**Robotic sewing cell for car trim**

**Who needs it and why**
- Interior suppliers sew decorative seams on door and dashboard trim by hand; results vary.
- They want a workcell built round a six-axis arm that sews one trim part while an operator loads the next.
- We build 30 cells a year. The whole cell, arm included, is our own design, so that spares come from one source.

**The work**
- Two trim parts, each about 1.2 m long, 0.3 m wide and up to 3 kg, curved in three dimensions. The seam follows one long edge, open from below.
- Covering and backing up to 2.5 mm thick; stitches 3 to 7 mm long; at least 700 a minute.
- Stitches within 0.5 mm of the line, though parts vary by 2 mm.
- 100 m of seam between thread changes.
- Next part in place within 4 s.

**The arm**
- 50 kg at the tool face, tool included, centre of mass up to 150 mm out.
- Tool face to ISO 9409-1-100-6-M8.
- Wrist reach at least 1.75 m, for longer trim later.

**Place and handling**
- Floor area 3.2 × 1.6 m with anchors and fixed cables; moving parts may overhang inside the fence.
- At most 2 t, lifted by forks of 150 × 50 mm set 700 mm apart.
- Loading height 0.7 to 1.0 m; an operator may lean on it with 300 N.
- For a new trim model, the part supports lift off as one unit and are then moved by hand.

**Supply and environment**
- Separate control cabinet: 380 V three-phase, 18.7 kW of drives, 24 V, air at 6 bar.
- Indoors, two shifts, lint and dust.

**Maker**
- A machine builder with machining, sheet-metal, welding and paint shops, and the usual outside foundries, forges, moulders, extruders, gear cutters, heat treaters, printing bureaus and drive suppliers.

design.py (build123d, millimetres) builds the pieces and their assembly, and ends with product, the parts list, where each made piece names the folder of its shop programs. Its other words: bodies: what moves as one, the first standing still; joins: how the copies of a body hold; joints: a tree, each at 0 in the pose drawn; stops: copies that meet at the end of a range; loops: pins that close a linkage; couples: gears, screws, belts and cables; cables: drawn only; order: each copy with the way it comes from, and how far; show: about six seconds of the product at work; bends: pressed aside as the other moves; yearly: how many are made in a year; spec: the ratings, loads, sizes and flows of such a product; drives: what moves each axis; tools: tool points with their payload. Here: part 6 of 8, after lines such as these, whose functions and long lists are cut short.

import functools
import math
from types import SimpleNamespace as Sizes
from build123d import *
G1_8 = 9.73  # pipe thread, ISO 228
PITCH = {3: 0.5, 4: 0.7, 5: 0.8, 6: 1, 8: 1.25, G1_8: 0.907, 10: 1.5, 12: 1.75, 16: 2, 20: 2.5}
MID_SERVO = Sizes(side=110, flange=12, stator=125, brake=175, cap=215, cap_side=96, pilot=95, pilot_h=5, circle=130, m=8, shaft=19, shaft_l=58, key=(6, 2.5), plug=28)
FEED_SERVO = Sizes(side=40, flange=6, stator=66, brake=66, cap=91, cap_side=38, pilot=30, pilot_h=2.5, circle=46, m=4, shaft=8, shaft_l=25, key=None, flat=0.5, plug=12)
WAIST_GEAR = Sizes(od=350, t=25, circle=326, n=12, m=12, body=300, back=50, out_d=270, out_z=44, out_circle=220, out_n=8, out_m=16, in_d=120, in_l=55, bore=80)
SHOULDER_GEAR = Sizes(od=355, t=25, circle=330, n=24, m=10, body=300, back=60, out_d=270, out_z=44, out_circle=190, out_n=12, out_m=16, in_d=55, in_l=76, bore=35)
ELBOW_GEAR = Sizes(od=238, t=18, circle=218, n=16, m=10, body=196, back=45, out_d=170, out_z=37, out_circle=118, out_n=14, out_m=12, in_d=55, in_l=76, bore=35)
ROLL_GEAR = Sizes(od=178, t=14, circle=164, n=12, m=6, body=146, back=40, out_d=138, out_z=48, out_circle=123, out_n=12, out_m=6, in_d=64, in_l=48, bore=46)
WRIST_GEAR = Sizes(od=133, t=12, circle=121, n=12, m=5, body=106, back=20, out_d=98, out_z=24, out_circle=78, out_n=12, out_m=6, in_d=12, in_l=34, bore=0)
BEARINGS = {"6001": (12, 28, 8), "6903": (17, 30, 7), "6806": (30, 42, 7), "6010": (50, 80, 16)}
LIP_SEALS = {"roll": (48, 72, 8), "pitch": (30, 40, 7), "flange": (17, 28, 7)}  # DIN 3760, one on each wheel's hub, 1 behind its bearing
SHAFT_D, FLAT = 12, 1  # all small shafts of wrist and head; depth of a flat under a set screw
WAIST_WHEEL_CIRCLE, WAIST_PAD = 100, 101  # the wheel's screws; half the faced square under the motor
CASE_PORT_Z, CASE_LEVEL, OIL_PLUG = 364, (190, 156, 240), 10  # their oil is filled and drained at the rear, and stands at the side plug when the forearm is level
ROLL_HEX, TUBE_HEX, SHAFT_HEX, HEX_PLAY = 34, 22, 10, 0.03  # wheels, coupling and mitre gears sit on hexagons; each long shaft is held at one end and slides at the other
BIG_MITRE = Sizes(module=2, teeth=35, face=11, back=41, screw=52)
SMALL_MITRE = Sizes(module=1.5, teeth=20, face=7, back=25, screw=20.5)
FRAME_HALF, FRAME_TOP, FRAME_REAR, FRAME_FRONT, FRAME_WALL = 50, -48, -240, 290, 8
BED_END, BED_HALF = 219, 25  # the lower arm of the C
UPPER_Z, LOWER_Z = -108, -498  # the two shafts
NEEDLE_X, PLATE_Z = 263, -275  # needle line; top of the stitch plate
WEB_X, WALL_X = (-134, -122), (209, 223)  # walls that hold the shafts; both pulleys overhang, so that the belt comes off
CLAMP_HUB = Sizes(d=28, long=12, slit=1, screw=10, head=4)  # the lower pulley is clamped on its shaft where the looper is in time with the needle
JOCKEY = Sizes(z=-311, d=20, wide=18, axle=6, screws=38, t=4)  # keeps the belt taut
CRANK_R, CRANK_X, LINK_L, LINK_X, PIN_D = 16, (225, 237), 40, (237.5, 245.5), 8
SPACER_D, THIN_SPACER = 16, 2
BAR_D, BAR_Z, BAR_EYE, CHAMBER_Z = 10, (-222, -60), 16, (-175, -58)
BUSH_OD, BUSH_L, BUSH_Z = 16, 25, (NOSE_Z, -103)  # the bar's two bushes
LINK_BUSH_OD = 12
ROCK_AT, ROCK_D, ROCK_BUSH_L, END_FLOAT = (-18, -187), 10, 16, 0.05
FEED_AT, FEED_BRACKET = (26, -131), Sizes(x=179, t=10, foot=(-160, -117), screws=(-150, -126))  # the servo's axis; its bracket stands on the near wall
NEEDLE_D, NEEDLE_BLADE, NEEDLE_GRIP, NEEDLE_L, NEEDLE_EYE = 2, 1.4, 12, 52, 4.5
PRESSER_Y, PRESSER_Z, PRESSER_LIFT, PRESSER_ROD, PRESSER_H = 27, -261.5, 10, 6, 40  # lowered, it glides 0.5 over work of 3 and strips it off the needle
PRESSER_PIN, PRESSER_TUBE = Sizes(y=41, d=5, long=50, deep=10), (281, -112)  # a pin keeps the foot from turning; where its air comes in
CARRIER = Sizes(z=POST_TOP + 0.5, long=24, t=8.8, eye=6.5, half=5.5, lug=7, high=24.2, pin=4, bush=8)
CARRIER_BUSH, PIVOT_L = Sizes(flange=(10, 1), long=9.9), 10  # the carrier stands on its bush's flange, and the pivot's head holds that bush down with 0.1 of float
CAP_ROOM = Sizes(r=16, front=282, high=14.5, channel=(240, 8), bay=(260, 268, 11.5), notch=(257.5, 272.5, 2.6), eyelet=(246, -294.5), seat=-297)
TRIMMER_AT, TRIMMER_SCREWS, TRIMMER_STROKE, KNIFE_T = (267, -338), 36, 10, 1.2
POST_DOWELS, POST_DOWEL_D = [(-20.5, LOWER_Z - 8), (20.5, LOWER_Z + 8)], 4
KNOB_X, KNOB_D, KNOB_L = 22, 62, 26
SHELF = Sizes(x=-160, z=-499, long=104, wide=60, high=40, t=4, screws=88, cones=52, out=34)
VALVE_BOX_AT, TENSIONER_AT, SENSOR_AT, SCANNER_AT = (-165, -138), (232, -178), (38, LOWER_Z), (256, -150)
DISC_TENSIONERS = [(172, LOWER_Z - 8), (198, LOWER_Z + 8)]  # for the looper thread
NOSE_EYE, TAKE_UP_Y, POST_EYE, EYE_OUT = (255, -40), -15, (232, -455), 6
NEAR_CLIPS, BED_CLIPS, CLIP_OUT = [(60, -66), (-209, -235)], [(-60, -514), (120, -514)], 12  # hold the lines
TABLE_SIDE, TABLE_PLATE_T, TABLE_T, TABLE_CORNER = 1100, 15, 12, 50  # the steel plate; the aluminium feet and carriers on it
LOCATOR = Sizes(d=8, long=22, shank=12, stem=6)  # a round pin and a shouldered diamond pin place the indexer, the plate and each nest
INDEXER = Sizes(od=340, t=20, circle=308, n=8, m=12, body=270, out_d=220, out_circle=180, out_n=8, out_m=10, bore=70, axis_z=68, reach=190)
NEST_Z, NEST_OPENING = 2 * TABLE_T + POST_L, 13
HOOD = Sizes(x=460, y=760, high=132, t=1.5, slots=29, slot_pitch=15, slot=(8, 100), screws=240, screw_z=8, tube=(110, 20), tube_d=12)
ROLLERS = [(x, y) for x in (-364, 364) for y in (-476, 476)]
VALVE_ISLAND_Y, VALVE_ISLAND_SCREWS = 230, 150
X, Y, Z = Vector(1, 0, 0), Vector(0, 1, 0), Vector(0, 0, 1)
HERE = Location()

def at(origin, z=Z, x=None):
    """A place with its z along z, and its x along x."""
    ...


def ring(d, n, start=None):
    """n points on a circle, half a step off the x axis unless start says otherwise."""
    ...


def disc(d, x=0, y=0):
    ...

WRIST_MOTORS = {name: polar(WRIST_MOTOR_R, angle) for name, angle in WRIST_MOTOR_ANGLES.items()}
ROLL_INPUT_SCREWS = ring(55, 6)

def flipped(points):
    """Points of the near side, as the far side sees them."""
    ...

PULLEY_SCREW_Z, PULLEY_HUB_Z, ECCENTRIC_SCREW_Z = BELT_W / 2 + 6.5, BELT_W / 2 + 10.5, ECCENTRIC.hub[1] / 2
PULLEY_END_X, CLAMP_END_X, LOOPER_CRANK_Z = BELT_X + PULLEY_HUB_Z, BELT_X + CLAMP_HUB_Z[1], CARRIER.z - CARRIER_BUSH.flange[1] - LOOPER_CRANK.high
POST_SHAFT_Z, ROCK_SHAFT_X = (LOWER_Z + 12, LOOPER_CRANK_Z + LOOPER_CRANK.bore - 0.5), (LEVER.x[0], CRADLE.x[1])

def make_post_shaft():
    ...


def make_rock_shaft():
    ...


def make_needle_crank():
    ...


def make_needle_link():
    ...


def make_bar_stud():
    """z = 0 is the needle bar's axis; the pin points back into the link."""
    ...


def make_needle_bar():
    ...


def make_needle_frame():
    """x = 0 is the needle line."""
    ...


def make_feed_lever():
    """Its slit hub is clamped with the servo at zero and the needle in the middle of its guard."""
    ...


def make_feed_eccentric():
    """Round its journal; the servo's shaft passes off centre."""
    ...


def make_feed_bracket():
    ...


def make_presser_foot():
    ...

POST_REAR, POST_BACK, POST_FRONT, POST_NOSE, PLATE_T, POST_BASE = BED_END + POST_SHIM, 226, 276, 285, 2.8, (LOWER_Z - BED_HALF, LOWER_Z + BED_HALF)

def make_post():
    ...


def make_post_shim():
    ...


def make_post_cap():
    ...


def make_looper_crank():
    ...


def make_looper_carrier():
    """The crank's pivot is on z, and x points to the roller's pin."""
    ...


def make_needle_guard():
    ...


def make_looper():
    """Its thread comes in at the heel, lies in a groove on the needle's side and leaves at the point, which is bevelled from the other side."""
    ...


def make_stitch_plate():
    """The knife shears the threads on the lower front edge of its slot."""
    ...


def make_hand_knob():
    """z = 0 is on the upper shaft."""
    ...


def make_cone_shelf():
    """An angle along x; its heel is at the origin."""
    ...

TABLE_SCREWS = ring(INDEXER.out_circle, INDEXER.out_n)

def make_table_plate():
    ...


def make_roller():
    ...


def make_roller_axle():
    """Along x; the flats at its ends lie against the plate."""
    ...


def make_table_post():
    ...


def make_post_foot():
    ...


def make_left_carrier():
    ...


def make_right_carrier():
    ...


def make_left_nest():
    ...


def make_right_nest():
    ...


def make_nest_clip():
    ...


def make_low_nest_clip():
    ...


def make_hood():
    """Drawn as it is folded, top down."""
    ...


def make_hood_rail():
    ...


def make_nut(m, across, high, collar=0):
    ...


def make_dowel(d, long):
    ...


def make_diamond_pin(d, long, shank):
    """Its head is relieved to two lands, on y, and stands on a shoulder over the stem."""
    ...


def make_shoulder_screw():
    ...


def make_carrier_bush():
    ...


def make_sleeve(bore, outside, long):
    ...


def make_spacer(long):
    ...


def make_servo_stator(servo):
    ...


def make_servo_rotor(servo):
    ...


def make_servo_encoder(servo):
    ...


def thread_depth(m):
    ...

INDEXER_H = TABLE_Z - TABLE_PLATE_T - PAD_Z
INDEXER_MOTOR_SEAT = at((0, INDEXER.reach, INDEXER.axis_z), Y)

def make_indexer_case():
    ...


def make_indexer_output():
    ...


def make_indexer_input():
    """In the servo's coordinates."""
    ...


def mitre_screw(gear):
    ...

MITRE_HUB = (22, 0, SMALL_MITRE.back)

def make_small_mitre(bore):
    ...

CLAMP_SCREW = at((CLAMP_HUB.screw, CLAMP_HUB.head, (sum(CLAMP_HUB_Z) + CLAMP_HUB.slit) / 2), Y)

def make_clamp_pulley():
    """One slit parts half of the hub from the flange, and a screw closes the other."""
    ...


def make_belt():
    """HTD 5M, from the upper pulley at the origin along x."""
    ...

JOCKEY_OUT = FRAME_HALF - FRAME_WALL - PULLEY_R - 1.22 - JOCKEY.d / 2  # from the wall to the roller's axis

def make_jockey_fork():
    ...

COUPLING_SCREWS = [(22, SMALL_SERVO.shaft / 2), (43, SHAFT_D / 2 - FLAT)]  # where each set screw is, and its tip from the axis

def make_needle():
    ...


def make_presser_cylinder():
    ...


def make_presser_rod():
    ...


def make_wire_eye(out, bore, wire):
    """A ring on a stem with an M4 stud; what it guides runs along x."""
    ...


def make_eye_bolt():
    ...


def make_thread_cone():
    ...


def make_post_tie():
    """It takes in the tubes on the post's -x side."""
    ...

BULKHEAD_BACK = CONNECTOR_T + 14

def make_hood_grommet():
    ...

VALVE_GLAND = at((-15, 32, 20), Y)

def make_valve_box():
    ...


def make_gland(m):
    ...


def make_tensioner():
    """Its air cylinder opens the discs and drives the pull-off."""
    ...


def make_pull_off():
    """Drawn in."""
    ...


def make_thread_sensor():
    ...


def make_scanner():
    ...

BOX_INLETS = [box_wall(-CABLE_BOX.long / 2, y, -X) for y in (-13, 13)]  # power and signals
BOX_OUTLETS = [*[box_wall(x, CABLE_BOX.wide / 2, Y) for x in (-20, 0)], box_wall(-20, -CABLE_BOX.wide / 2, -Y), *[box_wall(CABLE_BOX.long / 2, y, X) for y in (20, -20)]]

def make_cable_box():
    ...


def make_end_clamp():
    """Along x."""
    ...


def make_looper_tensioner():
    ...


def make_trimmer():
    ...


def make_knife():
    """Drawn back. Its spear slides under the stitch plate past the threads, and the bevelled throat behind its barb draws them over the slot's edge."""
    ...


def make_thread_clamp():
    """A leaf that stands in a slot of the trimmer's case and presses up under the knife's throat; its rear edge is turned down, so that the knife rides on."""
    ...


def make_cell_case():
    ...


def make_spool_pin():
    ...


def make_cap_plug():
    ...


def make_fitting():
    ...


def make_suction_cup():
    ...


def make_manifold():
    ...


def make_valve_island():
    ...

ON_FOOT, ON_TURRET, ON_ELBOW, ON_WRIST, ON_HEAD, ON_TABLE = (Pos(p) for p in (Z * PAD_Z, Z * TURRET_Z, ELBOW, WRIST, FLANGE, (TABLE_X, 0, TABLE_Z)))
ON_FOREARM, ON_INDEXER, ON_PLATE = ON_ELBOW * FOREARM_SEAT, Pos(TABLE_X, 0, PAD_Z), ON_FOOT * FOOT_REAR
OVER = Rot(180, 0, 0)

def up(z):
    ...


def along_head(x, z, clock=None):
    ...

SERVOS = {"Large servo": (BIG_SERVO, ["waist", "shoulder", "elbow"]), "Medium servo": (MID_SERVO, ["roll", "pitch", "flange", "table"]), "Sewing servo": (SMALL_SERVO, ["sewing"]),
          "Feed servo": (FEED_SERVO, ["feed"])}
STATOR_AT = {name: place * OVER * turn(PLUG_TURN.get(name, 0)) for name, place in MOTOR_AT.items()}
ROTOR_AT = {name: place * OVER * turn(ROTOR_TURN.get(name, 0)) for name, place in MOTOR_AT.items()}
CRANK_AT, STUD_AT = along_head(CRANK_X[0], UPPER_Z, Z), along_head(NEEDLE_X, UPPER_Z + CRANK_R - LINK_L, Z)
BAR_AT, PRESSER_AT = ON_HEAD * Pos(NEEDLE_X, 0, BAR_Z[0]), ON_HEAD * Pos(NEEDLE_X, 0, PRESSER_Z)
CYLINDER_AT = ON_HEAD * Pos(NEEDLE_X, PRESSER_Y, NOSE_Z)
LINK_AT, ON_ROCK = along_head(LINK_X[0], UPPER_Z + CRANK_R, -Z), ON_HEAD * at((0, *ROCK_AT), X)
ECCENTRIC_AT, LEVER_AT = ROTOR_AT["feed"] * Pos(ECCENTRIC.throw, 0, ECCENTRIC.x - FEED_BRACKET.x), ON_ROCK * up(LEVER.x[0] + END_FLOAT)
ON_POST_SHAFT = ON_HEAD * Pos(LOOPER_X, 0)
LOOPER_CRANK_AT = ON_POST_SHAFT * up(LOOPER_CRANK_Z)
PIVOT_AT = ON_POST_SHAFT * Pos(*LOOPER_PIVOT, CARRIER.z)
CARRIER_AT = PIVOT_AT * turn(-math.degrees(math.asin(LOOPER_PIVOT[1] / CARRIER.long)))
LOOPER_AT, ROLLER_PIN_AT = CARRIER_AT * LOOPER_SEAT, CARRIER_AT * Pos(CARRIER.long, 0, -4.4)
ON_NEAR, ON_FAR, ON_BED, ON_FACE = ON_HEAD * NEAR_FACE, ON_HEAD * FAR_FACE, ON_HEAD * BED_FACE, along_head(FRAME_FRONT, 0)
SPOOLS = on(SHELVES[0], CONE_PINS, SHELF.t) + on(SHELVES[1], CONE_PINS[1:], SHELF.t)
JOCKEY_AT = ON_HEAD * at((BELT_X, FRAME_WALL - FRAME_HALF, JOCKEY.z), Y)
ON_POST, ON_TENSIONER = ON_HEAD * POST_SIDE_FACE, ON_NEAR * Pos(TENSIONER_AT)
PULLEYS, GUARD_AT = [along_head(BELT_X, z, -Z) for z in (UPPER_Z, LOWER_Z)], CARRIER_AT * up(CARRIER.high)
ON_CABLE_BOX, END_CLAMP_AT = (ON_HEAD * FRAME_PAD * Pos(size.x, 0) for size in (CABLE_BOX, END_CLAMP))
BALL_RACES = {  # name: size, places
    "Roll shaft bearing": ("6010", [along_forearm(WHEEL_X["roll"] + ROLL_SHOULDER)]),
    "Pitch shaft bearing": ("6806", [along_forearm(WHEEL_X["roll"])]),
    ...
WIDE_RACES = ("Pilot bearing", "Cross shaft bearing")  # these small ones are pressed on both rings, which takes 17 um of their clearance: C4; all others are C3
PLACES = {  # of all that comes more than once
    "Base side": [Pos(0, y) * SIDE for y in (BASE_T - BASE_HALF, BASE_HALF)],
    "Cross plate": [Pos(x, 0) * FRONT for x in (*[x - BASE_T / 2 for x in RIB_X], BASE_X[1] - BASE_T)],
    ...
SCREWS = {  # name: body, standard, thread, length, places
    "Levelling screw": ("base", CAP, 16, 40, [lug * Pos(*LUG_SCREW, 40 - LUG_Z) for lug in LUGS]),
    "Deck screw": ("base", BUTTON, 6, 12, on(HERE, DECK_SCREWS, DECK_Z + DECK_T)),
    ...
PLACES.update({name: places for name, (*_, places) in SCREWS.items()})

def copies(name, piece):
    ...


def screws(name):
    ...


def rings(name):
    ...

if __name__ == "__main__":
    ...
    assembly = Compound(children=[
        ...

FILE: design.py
        PULLEYS[1] * make_clamp_pulley(),  # Clamp pulley-1
        along_head(PULLEY_END_X, UPPER_Z) * make_spacer(WEB_X[0] - PULLEY_END_X),  # Upper spacer-1
        along_head(CLAMP_END_X, LOWER_Z) * make_spacer(WEB_X[1] - CLAMP_END_X),  # Lower spacer-1
        *copies("Thin spacer", make_spacer(THIN_SPACER)),  # Thin spacer
        PULLEYS[0] * make_belt(),  # Belt-1
        JOCKEY_AT * make_jockey_fork(),  # Jockey fork-1
        JOCKEY_AT * at((-JOCKEY.wide / 2, 0, JOCKEY_OUT), X) * make_sleeve(JOCKEY.axle + 0.05, JOCKEY.d, JOCKEY.wide),  # Jockey roller-1
        *copies("Set mitre gear", make_small_mitre(disc(SHAFT_D + 0.02))),  # Set mitre gear
        PLACES["Set mitre gear"][2] * make_hand_knob(),  # Hand knob-1
        ON_NEAR * Pos(KNOB_X, UPPER_Z, SMALL_MITRE.back + 0.3 - FRAME_HALF) * make_sleeve(SHAFT_D + 0.04, 18, 20),  # Knob bush-1
        CRANK_AT * make_needle_crank(),  # Needle crank-1
        CRANK_AT * Pos(CRANK_R, 0, 0.5) * make_dowel(PIN_D, 20),  # Crank pin-1
        LINK_AT * make_needle_link(),  # Needle link-1
        *copies("Link bush", make_sleeve(PIN_D + 0.03, LINK_BUSH_OD, LINK_X[1] - LINK_X[0])),  # Link bush
        STUD_AT * make_bar_stud(),  # Bar stud-1
        BAR_AT * make_needle_bar(),  # Needle bar-1
        *copies("Needle bush", make_sleeve(BAR_D + 0.04, BUSH_OD, BUSH_L)),  # Needle bush
        ON_HEAD * Pos(NEEDLE_X, 0) * make_needle_frame(),  # Needle frame-1
        ON_ROCK * up(ROCK_SHAFT_X[0]) * make_rock_shaft(),  # Rock shaft-1
        *copies("Rock shaft bush", make_sleeve(ROCK_D + 0.04, BUSH_OD, ROCK_BUSH_L)),  # Rock shaft bush
        LEVER_AT * make_feed_lever(),  # Feed lever-1
        ECCENTRIC_AT * make_feed_eccentric(),  # Feed eccentric-1
        along_head(FEED_BRACKET.x, 0) * make_feed_bracket(),  # Feed bracket-1
        STATOR_AT["feed"] * make_servo_stator(FEED_SERVO),  # Feed servo stator-1
        ROTOR_AT["feed"] * make_servo_rotor(FEED_SERVO),  # Feed servo rotor-1
        STATOR_AT["feed"] * make_servo_encoder(FEED_SERVO),  # Feed servo encoder-1
        BAR_AT * up(NEEDLE_GRIP - NEEDLE_L) * make_needle(),  # Needle-1
        CYLINDER_AT * make_presser_cylinder(),  # Presser cylinder-1
        CYLINDER_AT * make_presser_rod(),  # Presser rod-1
        PRESSER_AT * make_presser_foot(),  # Presser foot-1
        PRESSER_AT * Pos(0, PRESSER_PIN.y, PRESSER_H - PRESSER_PIN.deep) * make_dowel(PRESSER_PIN.d, PRESSER_PIN.long),  # Presser pin-1
        along_head(BED_END, 0) * make_post_shim(),  # Post shim-1
        ON_HEAD * make_post(),  # Post-1
        *copies("Post dowel", make_dowel(POST_DOWEL_D, 16)),  # Post dowel
        ON_HEAD * make_post_cap(),  # Post cap-1
        ON_POST * Pos(*CAP_ROOM.eyelet, -10) * make_sleeve(2, 4, 10),  # Thread eyelet-1
        ON_POST_SHAFT * up(POST_SHAFT_Z[0]) * make_post_shaft(),  # Post shaft-1
        LOOPER_CRANK_AT * make_looper_crank(),  # Looper crank-1
        PIVOT_AT * up(-CARRIER_BUSH.flange[1]) * make_shoulder_screw(),  # Looper pivot-1
        CARRIER_AT * make_looper_carrier(),  # Looper carrier-1
        CARRIER_AT * up(-CARRIER_BUSH.flange[1]) * make_carrier_bush(),  # Carrier bush-1
        ROLLER_PIN_AT * make_dowel(CARRIER.pin, 10),  # Carrier pin-1
        ROLLER_PIN_AT * make_sleeve(CARRIER.pin + 0.03, CARRIER.bush, 4),  # Looper roller-1
        LOOPER_AT * make_looper(),  # Looper-1
        GUARD_AT * make_needle_guard(),  # Needle guard-1
        ON_HEAD * up(PLATE_Z - PLATE_T) * make_stitch_plate(),  # Stitch plate-1
        *copies("Cap plug", make_cap_plug()),  # Cap plug
        ON_POST * Pos(TRIMMER_AT) * make_trimmer(),  # Thread cutter-1
        ON_POST * Pos(TRIMMER_AT) * make_knife(),  # Thread cutter knife-1
        ON_POST * Pos(TRIMMER_AT) * make_thread_clamp(),  # Thread clamp-1
        *copies("Thread guide", make_wire_eye(SHELF.out, 5, 2)),  # Thread guide
        *copies("Thread eye", make_wire_eye(EYE_OUT, 3, 1.5)),  # Thread eye
        *copies("Line clip", make_wire_eye(CLIP_OUT, 16, 3)),  # Line clip
        *copies("Cone shelf", make_cone_shelf()),  # Cone shelf
        *copies("Spool pin", make_spool_pin()),  # Spool pin
        *copies("Spool nut", make_nut(6, 10, 5.2, 1.8)),  # Spool nut
        SPOOLS[0] * make_thread_cone(),  # Looper thread cone-1
        SPOOLS[1] * make_thread_cone(),  # Needle thread cone-1
        SPOOLS[2] * make_thread_cone(),  # Spare thread cone-1
        ON_NEAR * Pos(VALVE_BOX_AT) * make_valve_box(),  # Valve box-1
        *copies("Cable gland", make_gland(12)),  # Cable gland
        *copies("Inlet gland", make_gland(16)),  # Inlet gland
        ON_TENSIONER * make_tensioner(),  # Needle tensioner-1
        ON_TENSIONER * make_pull_off(),  # Thread pull-off-1
        ON_BED * Pos(SENSOR_AT) * make_thread_sensor(),  # Thread sensor-1
        ON_BED * Pos(DISC_TENSIONERS[0]) * make_looper_tensioner(),  # Disc tensioner-1
        ON_FAR * Pos(flipped([SCANNER_AT])[0]) * make_scanner(),  # Seam scanner-1
        ON_CABLE_BOX * make_cable_box(),  # Cable box-1
        END_CLAMP_AT * make_end_clamp(),  # Conduit end clamp-1
        ON_INDEXER * make_indexer_case(),  # Indexer case-1
        ON_INDEXER * make_indexer_output(),  # Indexer output-1
        ROTOR_AT["table"] * make_indexer_input(),  # Indexer input-1
        *copies("Cell case", make_cell_case()),  # Cell case
        *copies("Locating pin", make_dowel(LOCATOR.d, LOCATOR.long)),  # Locating pin
        *copies("Diamond pin", make_diamond_pin(LOCATOR.d, LOCATOR.long, LOCATOR.shank)),  # Diamond pin
        ON_TABLE * up(-TABLE_PLATE_T) * make_table_plate(),  # Table plate-1
        *copies("Roller axle", make_roller_axle()),  # Roller axle
        *copies("Roller", make_roller()),  # Roller
        *copies("Post foot", make_post_foot()),  # Post foot
        *copies("Post foot washer", make_sleeve(10.5, 20, 2)),  # Post foot washer
        *copies("Table post", make_table_post()),  # Table post
        *copies("Post tie", make_post_tie()),  # Post tie
        ON_TABLE * up(NEST_Z - TABLE_T) * make_left_carrier(),  # Left carrier-1
        ON_TABLE * up(NEST_Z - TABLE_T) * make_right_carrier(),  # Right carrier-1
        ON_TABLE * up(NEST_Z) * make_left_nest(),  # Left nest-1
        ON_TABLE * up(NEST_Z) * make_right_nest(),  # Right nest-1
        *copies("Nest clip", make_nest_clip()),  # Nest clip
        *copies("Low nest clip", make_low_nest_clip()),  # Low nest clip
        *copies("Vacuum fitting", make_fitting()),  # Vacuum fitting
        *copies("Suction cup", make_suction_cup()),  # Suction cup
        *copies("Hood rail", make_hood_rail()),  # Hood rail
        ON_TABLE * up(HOOD.high) * OVER * make_hood(),  # Hood-1
        *copies("Hood grommet", make_hood_grommet()),  # Hood grommet
        *copies("Manifold", make_manifold()),  # Manifold
        ON_TABLE * Pos(0, VALVE_ISLAND_Y) * make_valve_island(),  # Valve island-1
        *copies("Eye bolt", make_eye_bolt()),  # Eye bolt
        *rings("Roll shaft bearing inner ring"),  # Roll shaft bearing inner ring
        *rings("Roll shaft bearing outer ring"),  # Roll shaft bearing outer ring
        *rings("Pitch shaft bearing inner ring"),  # Pitch shaft bearing inner ring
        *rings("Pitch shaft bearing outer ring"),  # Pitch shaft bearing outer ring
        *rings("Flange shaft bearing inner ring"),  # Flange shaft bearing inner ring
        *rings("Flange shaft bearing outer ring"),  # Flange shaft bearing outer ring
        *rings("Mitre bearing inner ring"),  # Mitre bearing inner ring
        *rings("Mitre bearing outer ring"),  # Mitre bearing outer ring
        *rings("Pilot bearing inner ring"),  # Pilot bearing inner ring
        *rings("Pilot bearing outer ring"),  # Pilot bearing outer ring
        *rings("Trunnion bearing inner ring"),  # Trunnion bearing inner ring
        *rings("Trunnion bearing outer ring"),  # Trunnion bearing outer ring
        *rings("Cross shaft bearing inner ring"),  # Cross shaft bearing inner ring
        *rings("Cross shaft bearing outer ring"),  # Cross shaft bearing outer ring
        *rings("Idler bearing inner ring"),  # Idler bearing inner ring
        *rings("Idler bearing outer ring"),  # Idler bearing outer ring
        *rings("Head bearing inner ring"),  # Head bearing inner ring
        *rings("Head bearing outer ring"),  # Head bearing outer ring
        *rings("Feed bearing inner ring"),  # Feed bearing inner ring
        *rings("Feed bearing outer ring"),  # Feed bearing outer ring
        *screws("Levelling screw"),  # Levelling screw
        *screws("Deck screw"),  # Deck screw
        *screws("Edge screw"),  # Edge screw
        *screws("Bracket screw"),  # Bracket screw
        *screws("Socket screw"),  # Socket screw
        *screws("Earth screw"),  # Earth screw
        *screws("Frame earth screw"),  # Frame earth screw
        *screws("Link earth screw"),  # Link earth screw
        *screws("Foot bolt"),  # Foot bolt
        *screws("Stop screw"),  # Stop screw
        *screws("Connector plate screw"),  # Connector plate screw
        *screws("Connector screw"),  # Connector screw
        *screws("Board screw"),  # Board screw
        *screws("Waist output screw"),  # Waist output screw
        *screws("Waist case screw"),  # Waist case screw
        *screws("Waist wheel screw"),  # Waist wheel screw
        *screws("Waist pinion screw"),  # Waist pinion screw
        *screws("Waist motor screw"),  # Waist motor screw
        *screws("Shoulder case screw"),  # Shoulder case screw
        *screws("Shoulder motor screw"),  # Shoulder motor screw
        *screws("Shoulder output screw"),  # Shoulder output screw
        *screws("Elbow output screw"),  # Elbow output screw
        *screws("Elbow case screw"),  # Elbow case screw
        *screws("Elbow motor screw"),  # Elbow motor screw
        *screws("Forearm screw"),  # Forearm screw
        *screws("Wrist motor screw"),  # Wrist motor screw
        *screws("Roll pinion screw"),  # Roll pinion screw
        *screws("Pitch pinion screw"),  # Pitch pinion screw
        *screws("Flange pinion screw"),  # Flange pinion screw
        *screws("Holder screw"),  # Holder screw
        *screws("Conduit bracket screw"),  # Conduit bracket screw
        *screws("Roll case screw"),  # Roll case screw
        *screws("Roll coupling screw"),  # Roll coupling screw
        *screws("Roll wheel screw"),  # Roll wheel screw
        *screws("Pitch shaft screw"),  # Pitch shaft screw
        *screws("Flange shaft screw"),  # Flange shaft screw
        *screws("Upper cross shaft screw"),  # Upper cross shaft screw
        *screws("Lower cross shaft screw"),  # Lower cross shaft screw
        *screws("Idler screw"),  # Idler screw
        *screws("Roll output screw"),  # Roll output screw
        *screws("Pitch case screw"),  # Pitch case screw
        *screws("Pitch output screw"),  # Pitch output screw
        *screws("Cheek screw"),  # Cheek screw
        *screws("Wrist cover screw"),  # Wrist cover screw
        *screws("Flange case screw"),  # Flange case screw
        *screws("Flange output screw"),  # Flange output screw
        *screws("Adapter bolt"),  # Adapter bolt
        *screws("Adapter screw"),  # Adapter screw
        *screws("Sewing motor screw"),  # Sewing motor screw
        *screws("Feed motor screw"),  # Feed motor screw
        *screws("Feed bracket screw"),  # Feed bracket screw
        *screws("End clamp screw"),  # End clamp screw
        *screws("Jockey screw"),  # Jockey screw
        *screws("Trimmer screw"),  # Trimmer screw
        *screws("Post screw"),  # Post screw
        *screws("Post cap screw"),  # Post cap screw
        *screws("Stitch plate screw"),  # Stitch plate screw
        *screws("Face cover screw"),  # Face cover screw
        *screws("Side cover screw"),  # Side cover screw
        *screws("Shelf screw"),  # Shelf screw
        *screws("Unit screw"),  # Unit screw
        *screws("Crank screw"),  # Crank screw
        *screws("Coupling screw"),  # Coupling screw
        *screws("Mitre screw"),  # Mitre screw
        *screws("Upper pulley screw"),  # Upper pulley screw
        *screws("Lower pulley screw"),  # Lower pulley screw
        *screws("Stud screw"),  # Stud screw
        *screws("Needle screw"),  # Needle screw
        *screws("Presser screw"),  # Presser screw
        *screws("Eccentric screw"),  # Eccentric screw
        *screws("Lever screw"),  # Lever screw
        *screws("Looper crank screw"),  # Looper crank screw
        *screws("Looper screw"),  # Looper screw
        *screws("Guard screw"),  # Guard screw
        *screws("Indexer screw"),  # Indexer screw
        *screws("Table motor screw"),  # Table motor screw
        *screws("Cell case screw"),  # Cell case screw
        *screws("Table screw"),  # Table screw
        *screws("Axle screw"),  # Axle screw
        *screws("Rail screw"),  # Rail screw
        *screws("Hood screw"),  # Hood screw
        *screws("Manifold screw"),  # Manifold screw
        *screws("Island screw"),  # Island screw
        *screws("Post foot screw"),  # Post foot screw
        *screws("Lower post screw"),  # Lower post screw
        *screws("Upper post screw"),  # Upper post screw
        *screws("Nest screw"),  # Nest screw
        *screws("Clip screw"),  # Clip screw
        *screws("Low clip screw"),  # Low clip screw
    ])


# ---- The product
def every(*names):
    """The copies of these pieces; a name that has its number stands for that copy alone."""
    return [copy for name in names for copy in ([name] if name[-1].isdigit() else [f"{name}-{k + 1}" for k in range(len(PLACES.get(name, [0])))])]


def xyz(v):
    return [round(c, 3) for c in v]


def point(place, *p):
    return (place * Pos(*p)).position


def facing(place):
    return point(place, 0, 0, 1) - place.position


def threads(points, m, z0, z1, male=False, place=HERE):
    return [{"male": male, "d": m, "pitch": PITCH[m], "from": xyz(point(place, x, y, z0)), "to": xyz(point(place, x, y, z1))} for x, y in points]


def stud(m, long):
    return threads([(0, 0)], m, 0, -long, True)


def fine_thread(m, z0, z1, male=False):
    return [{"male": male, "d": m, "pitch": 1.5, "from": [0, 0, z0], "to": [0, 0, z1]}]


def gland_threads(m, depth, places):
    return [{**threads([(0, 0)], m, 0, -depth, place=place)[0], "pitch": 1.5} for place in places]


def bought(name, finish, grams, material="steel C45", **more):
    return {"bought": name, "material": material, "finish": finish, "grams": grams, **more}


def reducer(piece, name, gear, grams, finish=None, input_threads=None):
    tapped_out = threads(ring(gear.out_circle, gear.out_n), gear.out_m, gear.out_z, gear.out_z - thread_depth(gear.out_m))
    return {f"{piece} case": bought(name, finish or WHITE, grams[0]), f"{piece} output": bought(name, finish or WHITE, grams[1], threads=tapped_out),
            f"{piece} input": bought(name, STEEL, grams[2], **({"threads": input_threads} if input_threads else {}))}


def servo_motor(piece, name, **grams):
    return {f"{piece} {part}": bought(name, STEEL if part == "rotor" else BLACK, g) for part, g in grams.items()}


def motor(axis):
    """The copies of an axis's servo: stator, rotor, brake if it has one, encoder."""
    (name, (servo, axes)), = [item for item in SERVOS.items() if axis in item[1][1]]
    return [f"{name} {part}-{axes.index(axis) + 1}" for part in ("stator", "rotor", "brake", "encoder") if part != "brake" or servo.brake > servo.stator]


def still(axis):
    return [copy for copy in motor(axis) if "rotor" not in copy]


def race(name, *numbers, part=("inner", "outer")):
    return [f"{name} {p} ring-{k}" for k in numbers or (1,) for p in part]


def inner(name, *numbers):
    return race(name, *numbers, part=["inner"])


def outer(name, *numbers):
    return race(name, *numbers, part=["outer"])


WHITE, BLACK, GREY, STEEL, ALUMINIUM = "white paint", "black paint", "#4a4b4e paint", "steel", "aluminium"
MADE = {  # material: finish: pieces
    "mild steel S235": {WHITE: ["Base side", "Cross plate", "Rear plate", "Fork tube", "Deck bearer", "Base top", "Sole", "Base lug", "Gusset", "Deck cover", "Plug bracket", "Connector plate", "Waist stop", "Conduit bracket"],
                        "#c9c9cd paint": ["Arm pad", "Table pad"], "zinc steel": ["Bearing spacer"], "#dededc paint": ["Hood"], "#e4e4e2 paint": ["Table plate"]},
    "cast iron": {WHITE: ["Foot", "Turret", "Lower arm", "Elbow housing"]},
    "aluminium A356": {WHITE: ["Forearm", "Wrist body", "Swing housing", "Head frame"]},
    "case-hardening steel 16MnCr5": {STEEL: ["Waist wheel", "Waist pinion", "Wrist pinion", "Roll wheel", "Pitch wheel", "Flange wheel", "Idler gear", "Bar stud"]},
    "alloy steel 42CrMo4": {STEEL: ["Cross gear"]},
    "stainless steel 304": {STEEL: ["Post shim"]},
    "steel C45": {STEEL: ["Roll shaft", "Pitch shaft", "Cross shaft", "Roll coupling", "Idler pin", "Tool flange", "Needle crank", "Needle link", "Presser foot", "Feed lever", "Feed eccentric", "Looper crank", "Looper carrier"],
                  "blackened steel": ["Roller axle", "Guide tube"], GREY: ["Hand knob"]},
    "hardened shaft steel": {STEEL: ["Flange shaft", "Upper shaft", "Lower shaft", "Post shaft", "Rock shaft", "Needle bar"]},
    "tool steel O1": {STEEL: ["Looper", "Needle guard", "Stitch plate"]},
    "aluminium 6061-T6": {WHITE: ["Far cheek", "Wrist cover", "Head adapter", "Side cover", "Post", "Post cap", "Cone shelf"],
                          ALUMINIUM: ["Post foot", "Left carrier", "Right carrier", "Left nest", "Right nest", "Nest clip", "Low nest clip", "Hood rail", "Needle frame", "Feed bracket"]},
    "aluminium 6063-T6": {ALUMINIUM: ["Table post"]},
    "acetal (POM)": {"white plastic": ["Roller"]},
    "PA12": {"#4a4b4e plastic": ["Face cover"]},
    "FR4": {"green plastic": ["Backup board"]},
}

INDEXER_NAME = "right-angle hollow cycloidal reducer, 240:1, 980 N m, with moment bearing"
CYLINDER_NAME = "screw-in air cylinder M16, bore 10, stroke 10, single-acting with return spring, 40 N at 6 bar"
JOCKEY_NAME = "sprung belt tensioner with roller 20 x 18"
TRIMMER_NAME = "air thread trimmer: cylinder of bore 10 with a sprung hooked knife and a thread clamp, stroke 10, spring return, 40 N out and 20 N back at 6 bar"
TENSIONER_NAME = "thread tensioner with take-up spring, tension sensor 24 V, and an air cylinder for release and pull-off: bore 6, stroke 25, spring return, 12 N at 6 bar"
MITRE_THREADS = {across: threads([(0, 0)], 4, across / 2, MITRE_HUB[0] / 2, place=mitre_screw(SMALL_MITRE)) for across in (SHAFT_HEX, SHAFT_D)}
RING_GRAMS = {"6001": (7, 15), "6903": (6, 12), "6806": (10, 16), "6010": (100, 160)}
PAINTED_SCREWS = ("Edge screw", "Shoulder case screw", "Shoulder output screw", "Elbow case screw", "Elbow output screw", "Conduit bracket screw", "Forearm screw", "Roll case screw", "Roll output screw",
                  "Wrist cover screw")
PIECES = {
    **{name: {"folder": name.lower().replace(" ", "_"), "material": material, "finish": finish} for material, finishes in MADE.items() for finish, names in finishes.items() for name in names},
    **{name: {"bought": f"{standard} M{m}x{long}", "finish": WHITE if name in PAINTED_SCREWS else "blackened steel"} for name, (_, standard, m, long, _) in SCREWS.items()},
    **{f"{name} {part} ring": bought(f"ball bearing {size}-2RS {'C4' if name in WIDE_RACES else 'C3'}, {' x '.join(map(str, BEARINGS[size]))}", STEEL, grams, "bearing steel 100Cr6")
       for name, (size, _) in BALL_RACES.items() for part, grams in zip(("inner", "outer"), RING_GRAMS[size])},
    **servo_motor("Large servo", "AC servo motor 400 V 4.4 kW, 28.4 N m at 1500 rpm, 3000 at most, flange 180, with 24 V brake, thermal sensor and absolute encoder", stator=12000, rotor=5000, brake=3500, encoder=900),
    **servo_motor("Medium servo", "AC servo motor 400 V 1.2 kW, 4 N m at 3000 rpm, 5000 at most, flange 110, with shaft seal, 24 V brake, thermal sensor and absolute encoder", stator=3800, rotor=1400, brake=1100, encoder=400),
    **servo_motor("Sewing servo", "AC servo motor 400 V 600 W, 1.9 N m at 3000 rpm, flange 60, with thermal sensor and absolute encoder", stator=1100, rotor=450, encoder=120),
    **servo_motor("Feed servo", "AC servo motor 100 W, 0.32 N m at 3000 rpm, 0.95 at most, flange 40, shaft 8 with flat, with absolute encoder", stator=320, rotor=100, encoder=60),
    **reducer("Waist reducer", "hollow cycloidal reducer, 54:1, 1960 N m, with angular contact bearings", WAIST_GEAR, (17000, 33000, 4000),
              input_threads=threads(ring(WAIST_WHEEL_CIRCLE, 6), 6, -WAIST_GEAR.in_l, thread_depth(6) - WAIST_GEAR.in_l)),
    **reducer("Shoulder reducer", "two-stage cycloidal reducer, 171:1, 3724 N m, with angular contact bearings", SHOULDER_GEAR, (14000, 29000, 1000)),
    **reducer("Elbow reducer", "two-stage cycloidal reducer, 125:1, 1600 N m, with angular contact bearings", ELBOW_GEAR, (7000, 13000, 1000)),
    **reducer("Roll reducer", "hollow cycloidal reducer, 41:1, 206 N m, with crossed roller bearing, sealed and greased for life", ROLL_GEAR, (2400, 5200, 600),
              input_threads=threads(ROLL_INPUT_SCREWS, 4, -ROLL_GEAR.in_l, thread_depth(4) - ROLL_GEAR.in_l)),
    **reducer("Wrist reducer", "compact cycloidal reducer, 41:1, 245 N m, with angular contact bearings, input shaft with hexagon 10", WRIST_GEAR, (1300, 2400, 36), STEEL),
    "Indexer case": bought(INDEXER_NAME, GREY, 28000, "cast iron", threads=threads(ring(MID_SERVO.circle, 4), MID_SERVO.m, 0, -thread_depth(MID_SERVO.m), place=INDEXER_MOTOR_SEAT)),
    "Indexer output": bought(INDEXER_NAME, STEEL, 19000, threads=threads(TABLE_SCREWS, INDEXER.out_m, INDEXER_H, INDEXER_H - thread_depth(INDEXER.out_m))),
    "Indexer input": bought(INDEXER_NAME, STEEL, 400),
    "Driving pitch mitre": bought("mitre gear, module 2, 35 teeth, case-hardened, hub 50, hexagon bore 22, for a set screw", STEEL, 490, threads=threads([(0, 0)], 5, TUBE_HEX / 2, 25, place=mitre_screw(BIG_MITRE))),
    "Driven pitch mitre": bought("mitre gear, module 2, 35 teeth, case-hardened, hexagon bore 10", STEEL, 240),
    "Mitre gear": bought("mitre gear, module 1.5, 20 teeth, case-hardened, hexagon bore 10, for a set screw", STEEL, 40, threads=MITRE_THREADS[SHAFT_HEX]),
    "Set mitre gear": bought("mitre gear, module 1.5, 20 teeth, bore 12, for a set screw", STEEL, 40, threads=MITRE_THREADS[SHAFT_D]),
    **{f"{axis.title()} wheel seal": bought(f"radial lip seal {' x '.join(map(str, size))}, NBR", "black rubber", grams, "rubber NBR") for (axis, size), grams in zip(LIP_SEALS.items(), (30, 7, 5))},
    "Flange wheel cap": bought("oil-tight end cap 22 x 4, NBR on steel", "black rubber", 3, "rubber NBR"),
    "Pulley": bought("timing pulley HTD 5M, 20 teeth, for a belt of 15, bore 12", ALUMINIUM, 38, "aluminium 6061-T6", threads=threads([(0, 0)], 4, 6, 11.5, place=at((0, 0, PULLEY_SCREW_Z), Y))),
    "Clamp pulley": bought("timing pulley HTD 5M, 20 teeth, for a belt of 15, bore 12, slit clamp hub for M4, 12 N m", ALUMINIUM, 50, "aluminium 6061-T6",
                           threads=threads([(0, 0)], 4, -CLAMP_HUB.head - CLAMP_HUB.slit / 2, -CLAMP_HUB.head - 9, place=CLAMP_SCREW)),
    "Belt": bought("timing belt HTD 880-5M-15", "black rubber", 50, "rubber CR"),
    "Jockey fork": bought(JOCKEY_NAME, "zinc steel", 55), "Jockey roller": bought(JOCKEY_NAME, STEEL, 35),
    "Sewing coupling": bought("jaw coupling 28 x 36, bores 14 keyed and 12, for set screws, 7 N m", ALUMINIUM, 45, "aluminium 6061-T6",
                              threads=[thread for z, tip in COUPLING_SCREWS for thread in threads([(0, 0)], 4, tip, 14, place=at((0, 0, z), -X))]),
    "Knob bush": bought("sintered bronze bush 12 x 18 x 20", "bronze", 19, "sintered bronze"),
    "Needle bush": bought("sintered bronze bush 10 x 16 x 25", "bronze", 21, "sintered bronze"),
    "Rock shaft bush": bought("sintered bronze bush 10 x 16 x 16", "bronze", 13, "sintered bronze"),
    "Link bush": bought("sintered bronze bush 8 x 12 x 8", "bronze", 3, "sintered bronze"),
    "Carrier bush": bought("flanged sintered bronze bush 4 x 8, flange 10 x 1, length 9.9", "bronze", 3, "sintered bronze"),
    "Looper roller": bought("sintered bronze bush 4 x 8 x 4", "bronze", 1, "sintered bronze"),
    "Looper pivot": bought("shoulder screw 4 x 10, M3, 12.9", "blackened steel", 2, "alloy steel 42CrMo4", threads=stud(3, 7)),
    **{f"{name} spacer": bought(f"steel spacer sleeve 12.2 x 16 x {long}", STEEL, grams) for name, long, grams in (("Upper", 6, 4), ("Lower", 14, 9), ("Thin", THIN_SPACER, 1.3))},
    "Mitre circlip": bought("bore circlip DIN 472 80 x 2.5, groove 83.5 x 2.65", "blackened steel", 22, "spring steel", flexible=True),
    "Cross shaft circlip": bought("bore circlip DIN 472 28 x 1.2, groove 29.4 x 1.3", "blackened steel", 2, "spring steel", flexible=True),
    "Needle": bought("sewing machine needle, shank 2, Nm 140", "chrome", 1),
    "Presser cylinder": bought(CYLINDER_NAME, "nickel", 55, "brass C360", threads=threads([(0, 0)], 16, 0, 28, True)),
    "Presser rod": bought(CYLINDER_NAME, STEEL, 18, "stainless steel 303"),
    "Thread cutter": bought(TRIMMER_NAME, STEEL, 45), "Thread cutter knife": bought(TRIMMER_NAME, STEEL, 4, "tool steel O1"), "Thread clamp": bought(TRIMMER_NAME, STEEL, 0.6, "spring steel", flexible=True),
    "Thread guide": bought("wire thread guide, eye 5, stud M4", "chrome", 3, threads=stud(4, 7)),
    "Thread eye": bought("short wire thread guide, eye 3, stud M4", "chrome", 2, threads=stud(4, 7)),
    "Thread eyelet": bought("ceramic thread guide tube 2 x 4 x 10", "white plastic", 0.4, "ceramic"),
    "Line clip": bought("screw-in cable ring 16, stud M4", "zinc steel", 5, threads=stud(4, 7)),
    "Valve box": bought("solenoid valve block, three 3/2 valves with silencer, 24 V 3 W, 6 bar", "#2c2d36 plastic", 380, "aluminium 6061-T6",
                        threads=gland_threads(12, 10, [VALVE_GLAND])),
    "Cable gland": {"bought": "GLAND M12", "finish": "black plastic"}, "Inlet gland": {"bought": "GLAND M16", "finish": "black plastic"},
    "Needle tensioner": bought(TENSIONER_NAME, STEEL, 140), "Thread pull-off": bought(TENSIONER_NAME, "chrome", 3, "stainless steel 303"),
    "Disc tensioner": bought("twin disc thread tensioner, stud M4", "chrome", 50, threads=stud(4, 7)),
    "Thread sensor": bought("twin fibre-optic sensor amplifier, 24 V 1 W", "#3a2a30 plastic", 60, "ABS"),
    "Seam scanner": bought("laser profile scanner, 24 V 6 W, Ethernet", BLACK, 380, "aluminium 6061-T6"),
    "Cable box": bought("distribution box with terminal block and base gasket, entries 2 x M16 and 5 x M12, 400 V 10 A, IP65", "black plastic", 160, "PA6-GF30",
                        threads=gland_threads(16, 8, BOX_INLETS) + gland_threads(12, 8, BOX_OUTLETS)),
    "Conduit end clamp": bought("split aluminium end clamp for conduit NW 36, with rib grip and rubber cable star, 500 N", BLACK, 120, "aluminium A380"),
    "Spool pin": bought("sprung cone holder on a steel stud M6", "white plastic", 30, threads=stud(6, 12)),
    **{f"{name} thread cone": bought("cone of bonded polyester thread, Tkt 20", "#3b3d44 plastic", 110, "PP") for name in ("Needle", "Looper")},
    "Spare thread cone": bought("cone of bonded polyester thread, Tkt 20", "white plastic", 110, "PP"),
    "Cap plug": bought("ribbed cap plug 35", "white plastic", 3, "TPE"),
    "Harness grommet": bought("split cable entry grommet 76, six holes", "black rubber", 60, "rubber NBR"),
    "Hood grommet": bought("snap-in grommet for a 12 mm hole in 1.5 mm sheet, bore 8", "black rubber", 1, "TPE"),
    "Earth terminal": bought("crimp ring terminal M8, bare, 4-6 mm2", "tin", 2, "copper"),
    "Serrated washer": bought("serrated lock washer DIN 6798 A 8.4, 15 x 0.8", "zinc steel", 1, "spring steel"),
    "Link earth terminal": bought("crimp ring terminal M6, bare, 4-6 mm2", "tin", 2, "copper"),
    "Waist seal": bought("radial lip seal 70 x 90 x 10, NBR", "black rubber", 42, "rubber NBR"),
    "Grease nipple": bought("grease nipple M6, DIN 71412 A, straight", "zinc steel", 3, threads=stud(6, 5.5)),
    "Grease plug": bought("screw plug M6 with sealing ring, hexagon socket 3", "zinc steel", 3, threads=stud(6, 6)),
    "Oil plug": bought("screw plug M10 with sealing ring, hexagon socket 5", "zinc steel", 9, threads=stud(OIL_PLUG, OIL_PLUG)),
    "Wrist grease plug": bought("headless screw plug M8 x 8 with a sealing coat, hexagon socket 4", "zinc steel", 2, threads=stud(8, 8)),
    "Stop buffer": bought("polyurethane stop buffer 30 x 12, stud M6 x 8", "black rubber", 16, "TPU", threads=stud(6, 8)),
    "Conduit holder": bought("conduit holder NW 36 with sliding insert", "black plastic", 190, "PA6"),
    "Conduit clip": bought("stand-off conduit clip NW 36, stud M6", "black plastic", 25, "PA6", threads=stud(6, 10)),
    "Tie mount": bought("stand-off saddle for a conduit NW 36 and a tie of 7.6, stud M6", "white plastic", 14, "PA6", threads=stud(6, 10)),
    "Conduit tie": bought("cable tie 7.6 x 200, nylon, 540 N", "#9a9a9c plastic", 2, "PA6", flexible=True),
    "Post tie": bought("cable tie 4.8 x 370, nylon, 220 N", "white plastic", 2, "PA6", flexible=True),
    # The first holds 12 contacts of 70 A and 40 of 16 A, for motors, brakes and 24 V; the second 72 signal contacts and Ethernet
    "Harness plug": bought("modular heavy-duty connector, size 24B, panel housing with hood, 690 V 70 A, IP65", GREY, 620, "aluminium A380"),
    "Conduit gland": bought("metal conduit gland M40x1.5 for NW 36, with strain relief, IP66", "nickel", 190, "brass C360", threads=fine_thread(40, 0, -BULKHEAD_BACK, True)),
    "Conduit gland nut": bought("panel nut M40x1.5", "nickel", 40, "brass C360", threads=fine_thread(40, 0, 5)),
    "Air bulkhead": bought("bulkhead push-in union M16x1.5 for 6 mm tube, 10 bar", "nickel", 45, "brass C360", threads=fine_thread(16, 0, -BULKHEAD_BACK, True)),
    "Air bulkhead nut": bought("panel nut M16x1.5", "nickel", 7, "brass C360", threads=fine_thread(16, 0, 5)),
    "Cell case": bought("encoder battery case with a fused 3.6 V primary lithium cell, AA, and its lead", "black plastic", 45, "ABS"),
    "Table socket": bought("hybrid connector, panel socket for servo power, encoder, 24 V and air, 600 V 16 A", BLACK, 240, "aluminium A380"),
    "Manifold": bought("vacuum manifold, eight 6 mm push-in ports", ALUMINIUM, 1900, "aluminium 6063-T6"),
    "Valve island": bought("vacuum ejector island, two ejectors with vacuum switches and blow-off valves, 24 V 8 W", GREY, 1300, "aluminium 6061-T6"),
    "Vacuum fitting": bought("straight push-in fitting G1/8 for 6 mm tube, vacuum to 10 bar", "nickel", 14, "brass C360", threads=stud(G1_8, 6)),
    "Suction cup": bought("vacuum suction cup 30 mm, flat, silicone, G1/8 male, 24 N", "white plastic", 14, "brass C360", threads=stud(G1_8, 7.5)),
    "Eye bolt": bought("eye bolt DIN580 M12, 340 kg, steel C15E, zinc-plated", "zinc steel", 180, threads=stud(12, 20.5)),
    "Foot dowel": {"bought": "ISO2338 8x60"}, "Tool dowel": {"bought": "ISO2338 8x20"}, "Cheek dowel": {"bought": "ISO2338 8x30"}, "Presser pin": {"bought": "ISO2338 5x50"},
    "Head dowel": {"bought": "ISO2338 8x22"}, "Locating pin": {"bought": "ISO2338 8x22"}, "Post dowel": {"bought": "ISO2338 4x16"},
    "Foot diamond pin": bought("shouldered diamond locating pin, head 8 x 44, stem 6 m6 x 16, hardened and ground", STEEL, 14), "Diamond pin": bought("shouldered diamond locating pin, head 8 x 10, stem 6 m6 x 12, hardened and ground", STEEL, 5),
    "Carrier pin": bought("hardened dowel pin 4 m6 x 10, steel, ISO 8734", STEEL, 1, "bearing steel 100Cr6"),
    "Crank pin": bought("hardened dowel pin 8 m6 x 20, steel, ISO 8734", STEEL, 8, "bearing steel 100Cr6"),
    "Standoff": {"bought": "STANDOFF M3x8"}, "End washer": bought("large washer ISO7093 M6, 18 x 1.6, zinc steel", "zinc steel", 3), "Post foot washer": {"bought": "ISO7089 M10"},
    "Socket nut": {"bought": "ISO7040 M5"}, "Spool nut": {"bought": "ISO7040 M6"}, "Earth nut": {"bought": "ISO7040 M8"},
}


def bond(k):
    return [f"Link earth {part}-{k}" for part in ("terminal", "screw")]


BODIES = {
    "base": [],
    "turret": ["Turret", "Waist seal", "Harness grommet", "Conduit clip", "Waist reducer case", "Shoulder reducer case", "Grease nipple-1", "Grease plug-1", "Grease plug-2", *bond(1), *still("waist"), *still("shoulder")],
    "waist wheel": ["Waist reducer input", "Waist wheel"],
    "waist rotor": [motor("waist")[1], "Waist pinion"],
    "shoulder rotor": [motor("shoulder")[1], "Shoulder reducer input"],
    "lower arm": ["Lower arm", "Shoulder reducer output", "Elbow reducer output", "Grease nipple-2", "Grease nipple-3", "Conduit bracket", *every("Conduit tie")[:4]],
    "elbow rotor": [motor("elbow")[1], "Elbow reducer input"],
    "forearm": ["Elbow housing", "Elbow reducer case", "Forearm", "Roll reducer case", *every("Conduit holder")[:3], *every("Holder screw")[:6], "Tie mount", "Conduit tie-5", "Grease plug-3", "Oil plug",
                "Roll wheel seal", *bond(2), *outer("Roll shaft bearing"), *[copy for axis in ("elbow", *WRIST_MOTORS) for copy in still(axis)]],
    **{f"{axis} rotor": [motor(axis)[1], f"Wrist pinion-{k + 1}"] for k, axis in enumerate(WRIST_MOTORS)},
    "roll input": ["Roll coupling", "Roll reducer input"],
    "roll shaft": ["Roll wheel", "Roll shaft", "Pitch wheel seal", *inner("Roll shaft bearing"), *outer("Pitch shaft bearing")],
    "pitch wheel": ["Pitch wheel", "Flange wheel seal", *inner("Pitch shaft bearing"), *outer("Flange shaft bearing")],
    "pitch shaft": ["Pitch shaft", "Driving pitch mitre", *inner("Mitre bearing"), *outer("Pilot bearing")],
    "flange wheel": ["Flange wheel", "Flange wheel cap", *inner("Flange shaft bearing")],
    "flange shaft": ["Flange shaft", "End washer-1", "Mitre gear-1", "Mitre screw-1", *inner("Pilot bearing")],
    "wrist": ["Wrist body", "Roll reducer output", "Wrist reducer case-1", "Mitre circlip", "Cross shaft circlip-1", *every("Wrist grease plug")[:2],
              *outer("Mitre bearing"), *inner("Trunnion bearing"), *outer("Cross shaft bearing", 1, 2)],
    "pitch input": ["Wrist reducer input-1", "Driven pitch mitre"],
    "swing": ["Swing housing", "Far cheek", "Cheek dowel", "Wrist cover", "Idler pin", "End washer-4", "Wrist reducer output-1", "Wrist reducer case-2", "Cross shaft circlip-2", *every("Wrist grease plug")[2:],
              *outer("Trunnion bearing"), *outer("Cross shaft bearing", 3, 4), *inner("Idler bearing")],
    "upper cross shaft": ["Cross shaft-1", "End washer-2", "Bearing spacer-1", "Mitre gear-2", "Mitre screw-2", *inner("Cross shaft bearing", 1, 2)],
    "upper cross gear": ["Cross gear-1"],
    "idler": ["Idler gear", *outer("Idler bearing")],
    "lower cross shaft": ["Cross shaft-2", "Cross gear-2", "End washer-3", "Bearing spacer-2", "Mitre gear-3", "Mitre screw-3", *inner("Cross shaft bearing", 3, 4)],
    "flange input": ["Wrist reducer input-2", "Mitre gear-4", "Mitre screw-4"],
    "head": ["Tool flange", "Wrist reducer output-2", "Tool dowel", "Head adapter", "Head dowel", "Head frame", "Side cover", "Face cover", "Belt", "Knob bush", "Rock shaft bush", "Presser cylinder", "Post shim", "Post",
             "Post dowel", "Post cap", "Thread eyelet", "Stitch plate", "Cap plug", "Jockey fork", "Thread cutter", "Thread clamp", "Thread guide", "Thread eye-1", "Thread eye-3", "Line clip", "Cone shelf", "Spool pin", "Spool nut",
             "Needle thread cone", "Looper thread cone", "Spare thread cone", "Valve box", "Needle tensioner", "Thread sensor", "Disc tensioner", "Seam scanner", "Cable box", "Cable gland", *bond(3),
             "Inlet gland", "Conduit end clamp", "Feed bracket", "Head bearing outer ring", *still("sewing"), *still("feed")],
    "upper shaft": [motor("sewing")[1], "Sewing coupling", "Upper shaft", "Pulley-1", "Upper spacer", "Set mitre gear-4", "Mitre screw-8", "Thin spacer-1", "Needle crank", "Crank pin", *inner("Head bearing", 1, 2)],
    "feed": [motor("feed")[1], "Feed eccentric", *inner("Feed bearing")],
    "lower shaft": ["Lower shaft", "Clamp pulley", "Lower spacer", "Set mitre gear-1", "Mitre screw-5", *inner("Head bearing", 3, 4)],
    "looper shaft": ["Post shaft", "Set mitre gear-2", "Mitre screw-6", "Thin spacer-2", "Looper crank", "Looper pivot", *inner("Head bearing", 5, 6)],
    "looper": ["Looper carrier", "Carrier bush", "Carrier pin", "Looper", "Needle guard"],
    "looper roller": ["Looper roller"],
    "trimmer": ["Thread cutter knife"],
    "pull-off": ["Thread pull-off"],
    "feed roller": outer("Feed bearing"),
    "needle frame": ["Needle frame", "Needle bush", "Rock shaft", "Feed lever", "Thread eye-2"],
    "knob": ["Hand knob", "Set mitre gear-3", "Mitre screw-7"],
    "jockey": ["Jockey roller"],
    "link": ["Needle link", "Link bush"],
    "needle bar": ["Needle bar", "Bar stud", "Needle"],
    "presser": ["Presser rod", "Presser foot", "Presser pin"],
    "table": ["Table plate", "Indexer output", "Roller axle", "Post foot", "Table post", "Left carrier", "Right carrier", "Left nest", "Right nest", "Nest clip", "Vacuum fitting", "Hood rail", "Hood", "Manifold",
              "Low nest clip", "Suction cup", "Hood grommet", "Post foot washer", "Post tie", "Valve island", "Eye bolt", *every("Locating pin")[1:], *every("Diamond pin")[1:]],
    "table rotor": [motor("table")[1], "Indexer input"],
    **{f"roller {k + 1}": [f"Roller-{k + 1}"] for k in range(len(ROLLERS))},
}


def joined(how, *pairs):
    return [[a, b, how] for first, second in pairs for a in every(*([first] if isinstance(first, str) else first)) for b in every(*([second] if isinstance(second, str) else second))]


def pins(k):
    return [f"Locating pin-{k}", f"Diamond pin-{k}"]


def near_and_far(name, each):
    return [(f"{name}-{k + 1}", f"Base side-{k // each + 1}") for k in range(2 * each)]


JOINS = [  # every screw goes in with threadlocker, and the flanges of the grease and oil rooms are closed on liquid gasket
    *joined("weld", (["Rear plate", "Cross plate"], "Base side"), ("Fork tube", "Base side"), ("Base top", "Base side"), ("Arm pad", every("Cross plate")[:3]), ("Table pad", every("Cross plate")[3:5]),
            ("Base top", ["Rear plate", "Cross plate-6", "Arm pad", "Table pad", "Deck bearer"]), ("Deck bearer", "Base side"),
            *near_and_far("Sole", 4), *near_and_far("Base lug", 2), *near_and_far("Gusset", 4), *[(f"Gusset-{k + 1}", f"Base lug-{k // 2 + 1}") for k in range(8)]),
    *joined("snap", ("Hood grommet", "Hood"), (["Mitre circlip", "Cross shaft circlip-1"], "Wrist body"), ("Cross shaft circlip-2", "Swing housing")),
    *joined("clamp", ("Feed lever", "Rock shaft"), ("Clamp pulley", "Lower shaft")),
    *joined("tie", *[(tie, f"Table post-{post}") for tie, post in zip(every("Post tie"), (1, 1, 2, 2, 3, 4))],
            *zip(every("Conduit tie"), [*2 * every("Conduit bracket"), "Tie mount"])),
    *joined("glue", ("Guide tube", "Foot"), ("Thread eyelet", "Post cap"), ("Wrist reducer input-1", "Driven pitch mitre"),  # retaining compound
            ("Roll wheel", outer("Pitch shaft bearing")), ("Pitch wheel", outer("Flange shaft bearing")),
            ("Upper shaft", inner("Head bearing", 1, 2)), ("Lower shaft", inner("Head bearing", 3, 4)), ("Post shaft", inner("Head bearing", 5, 6))),
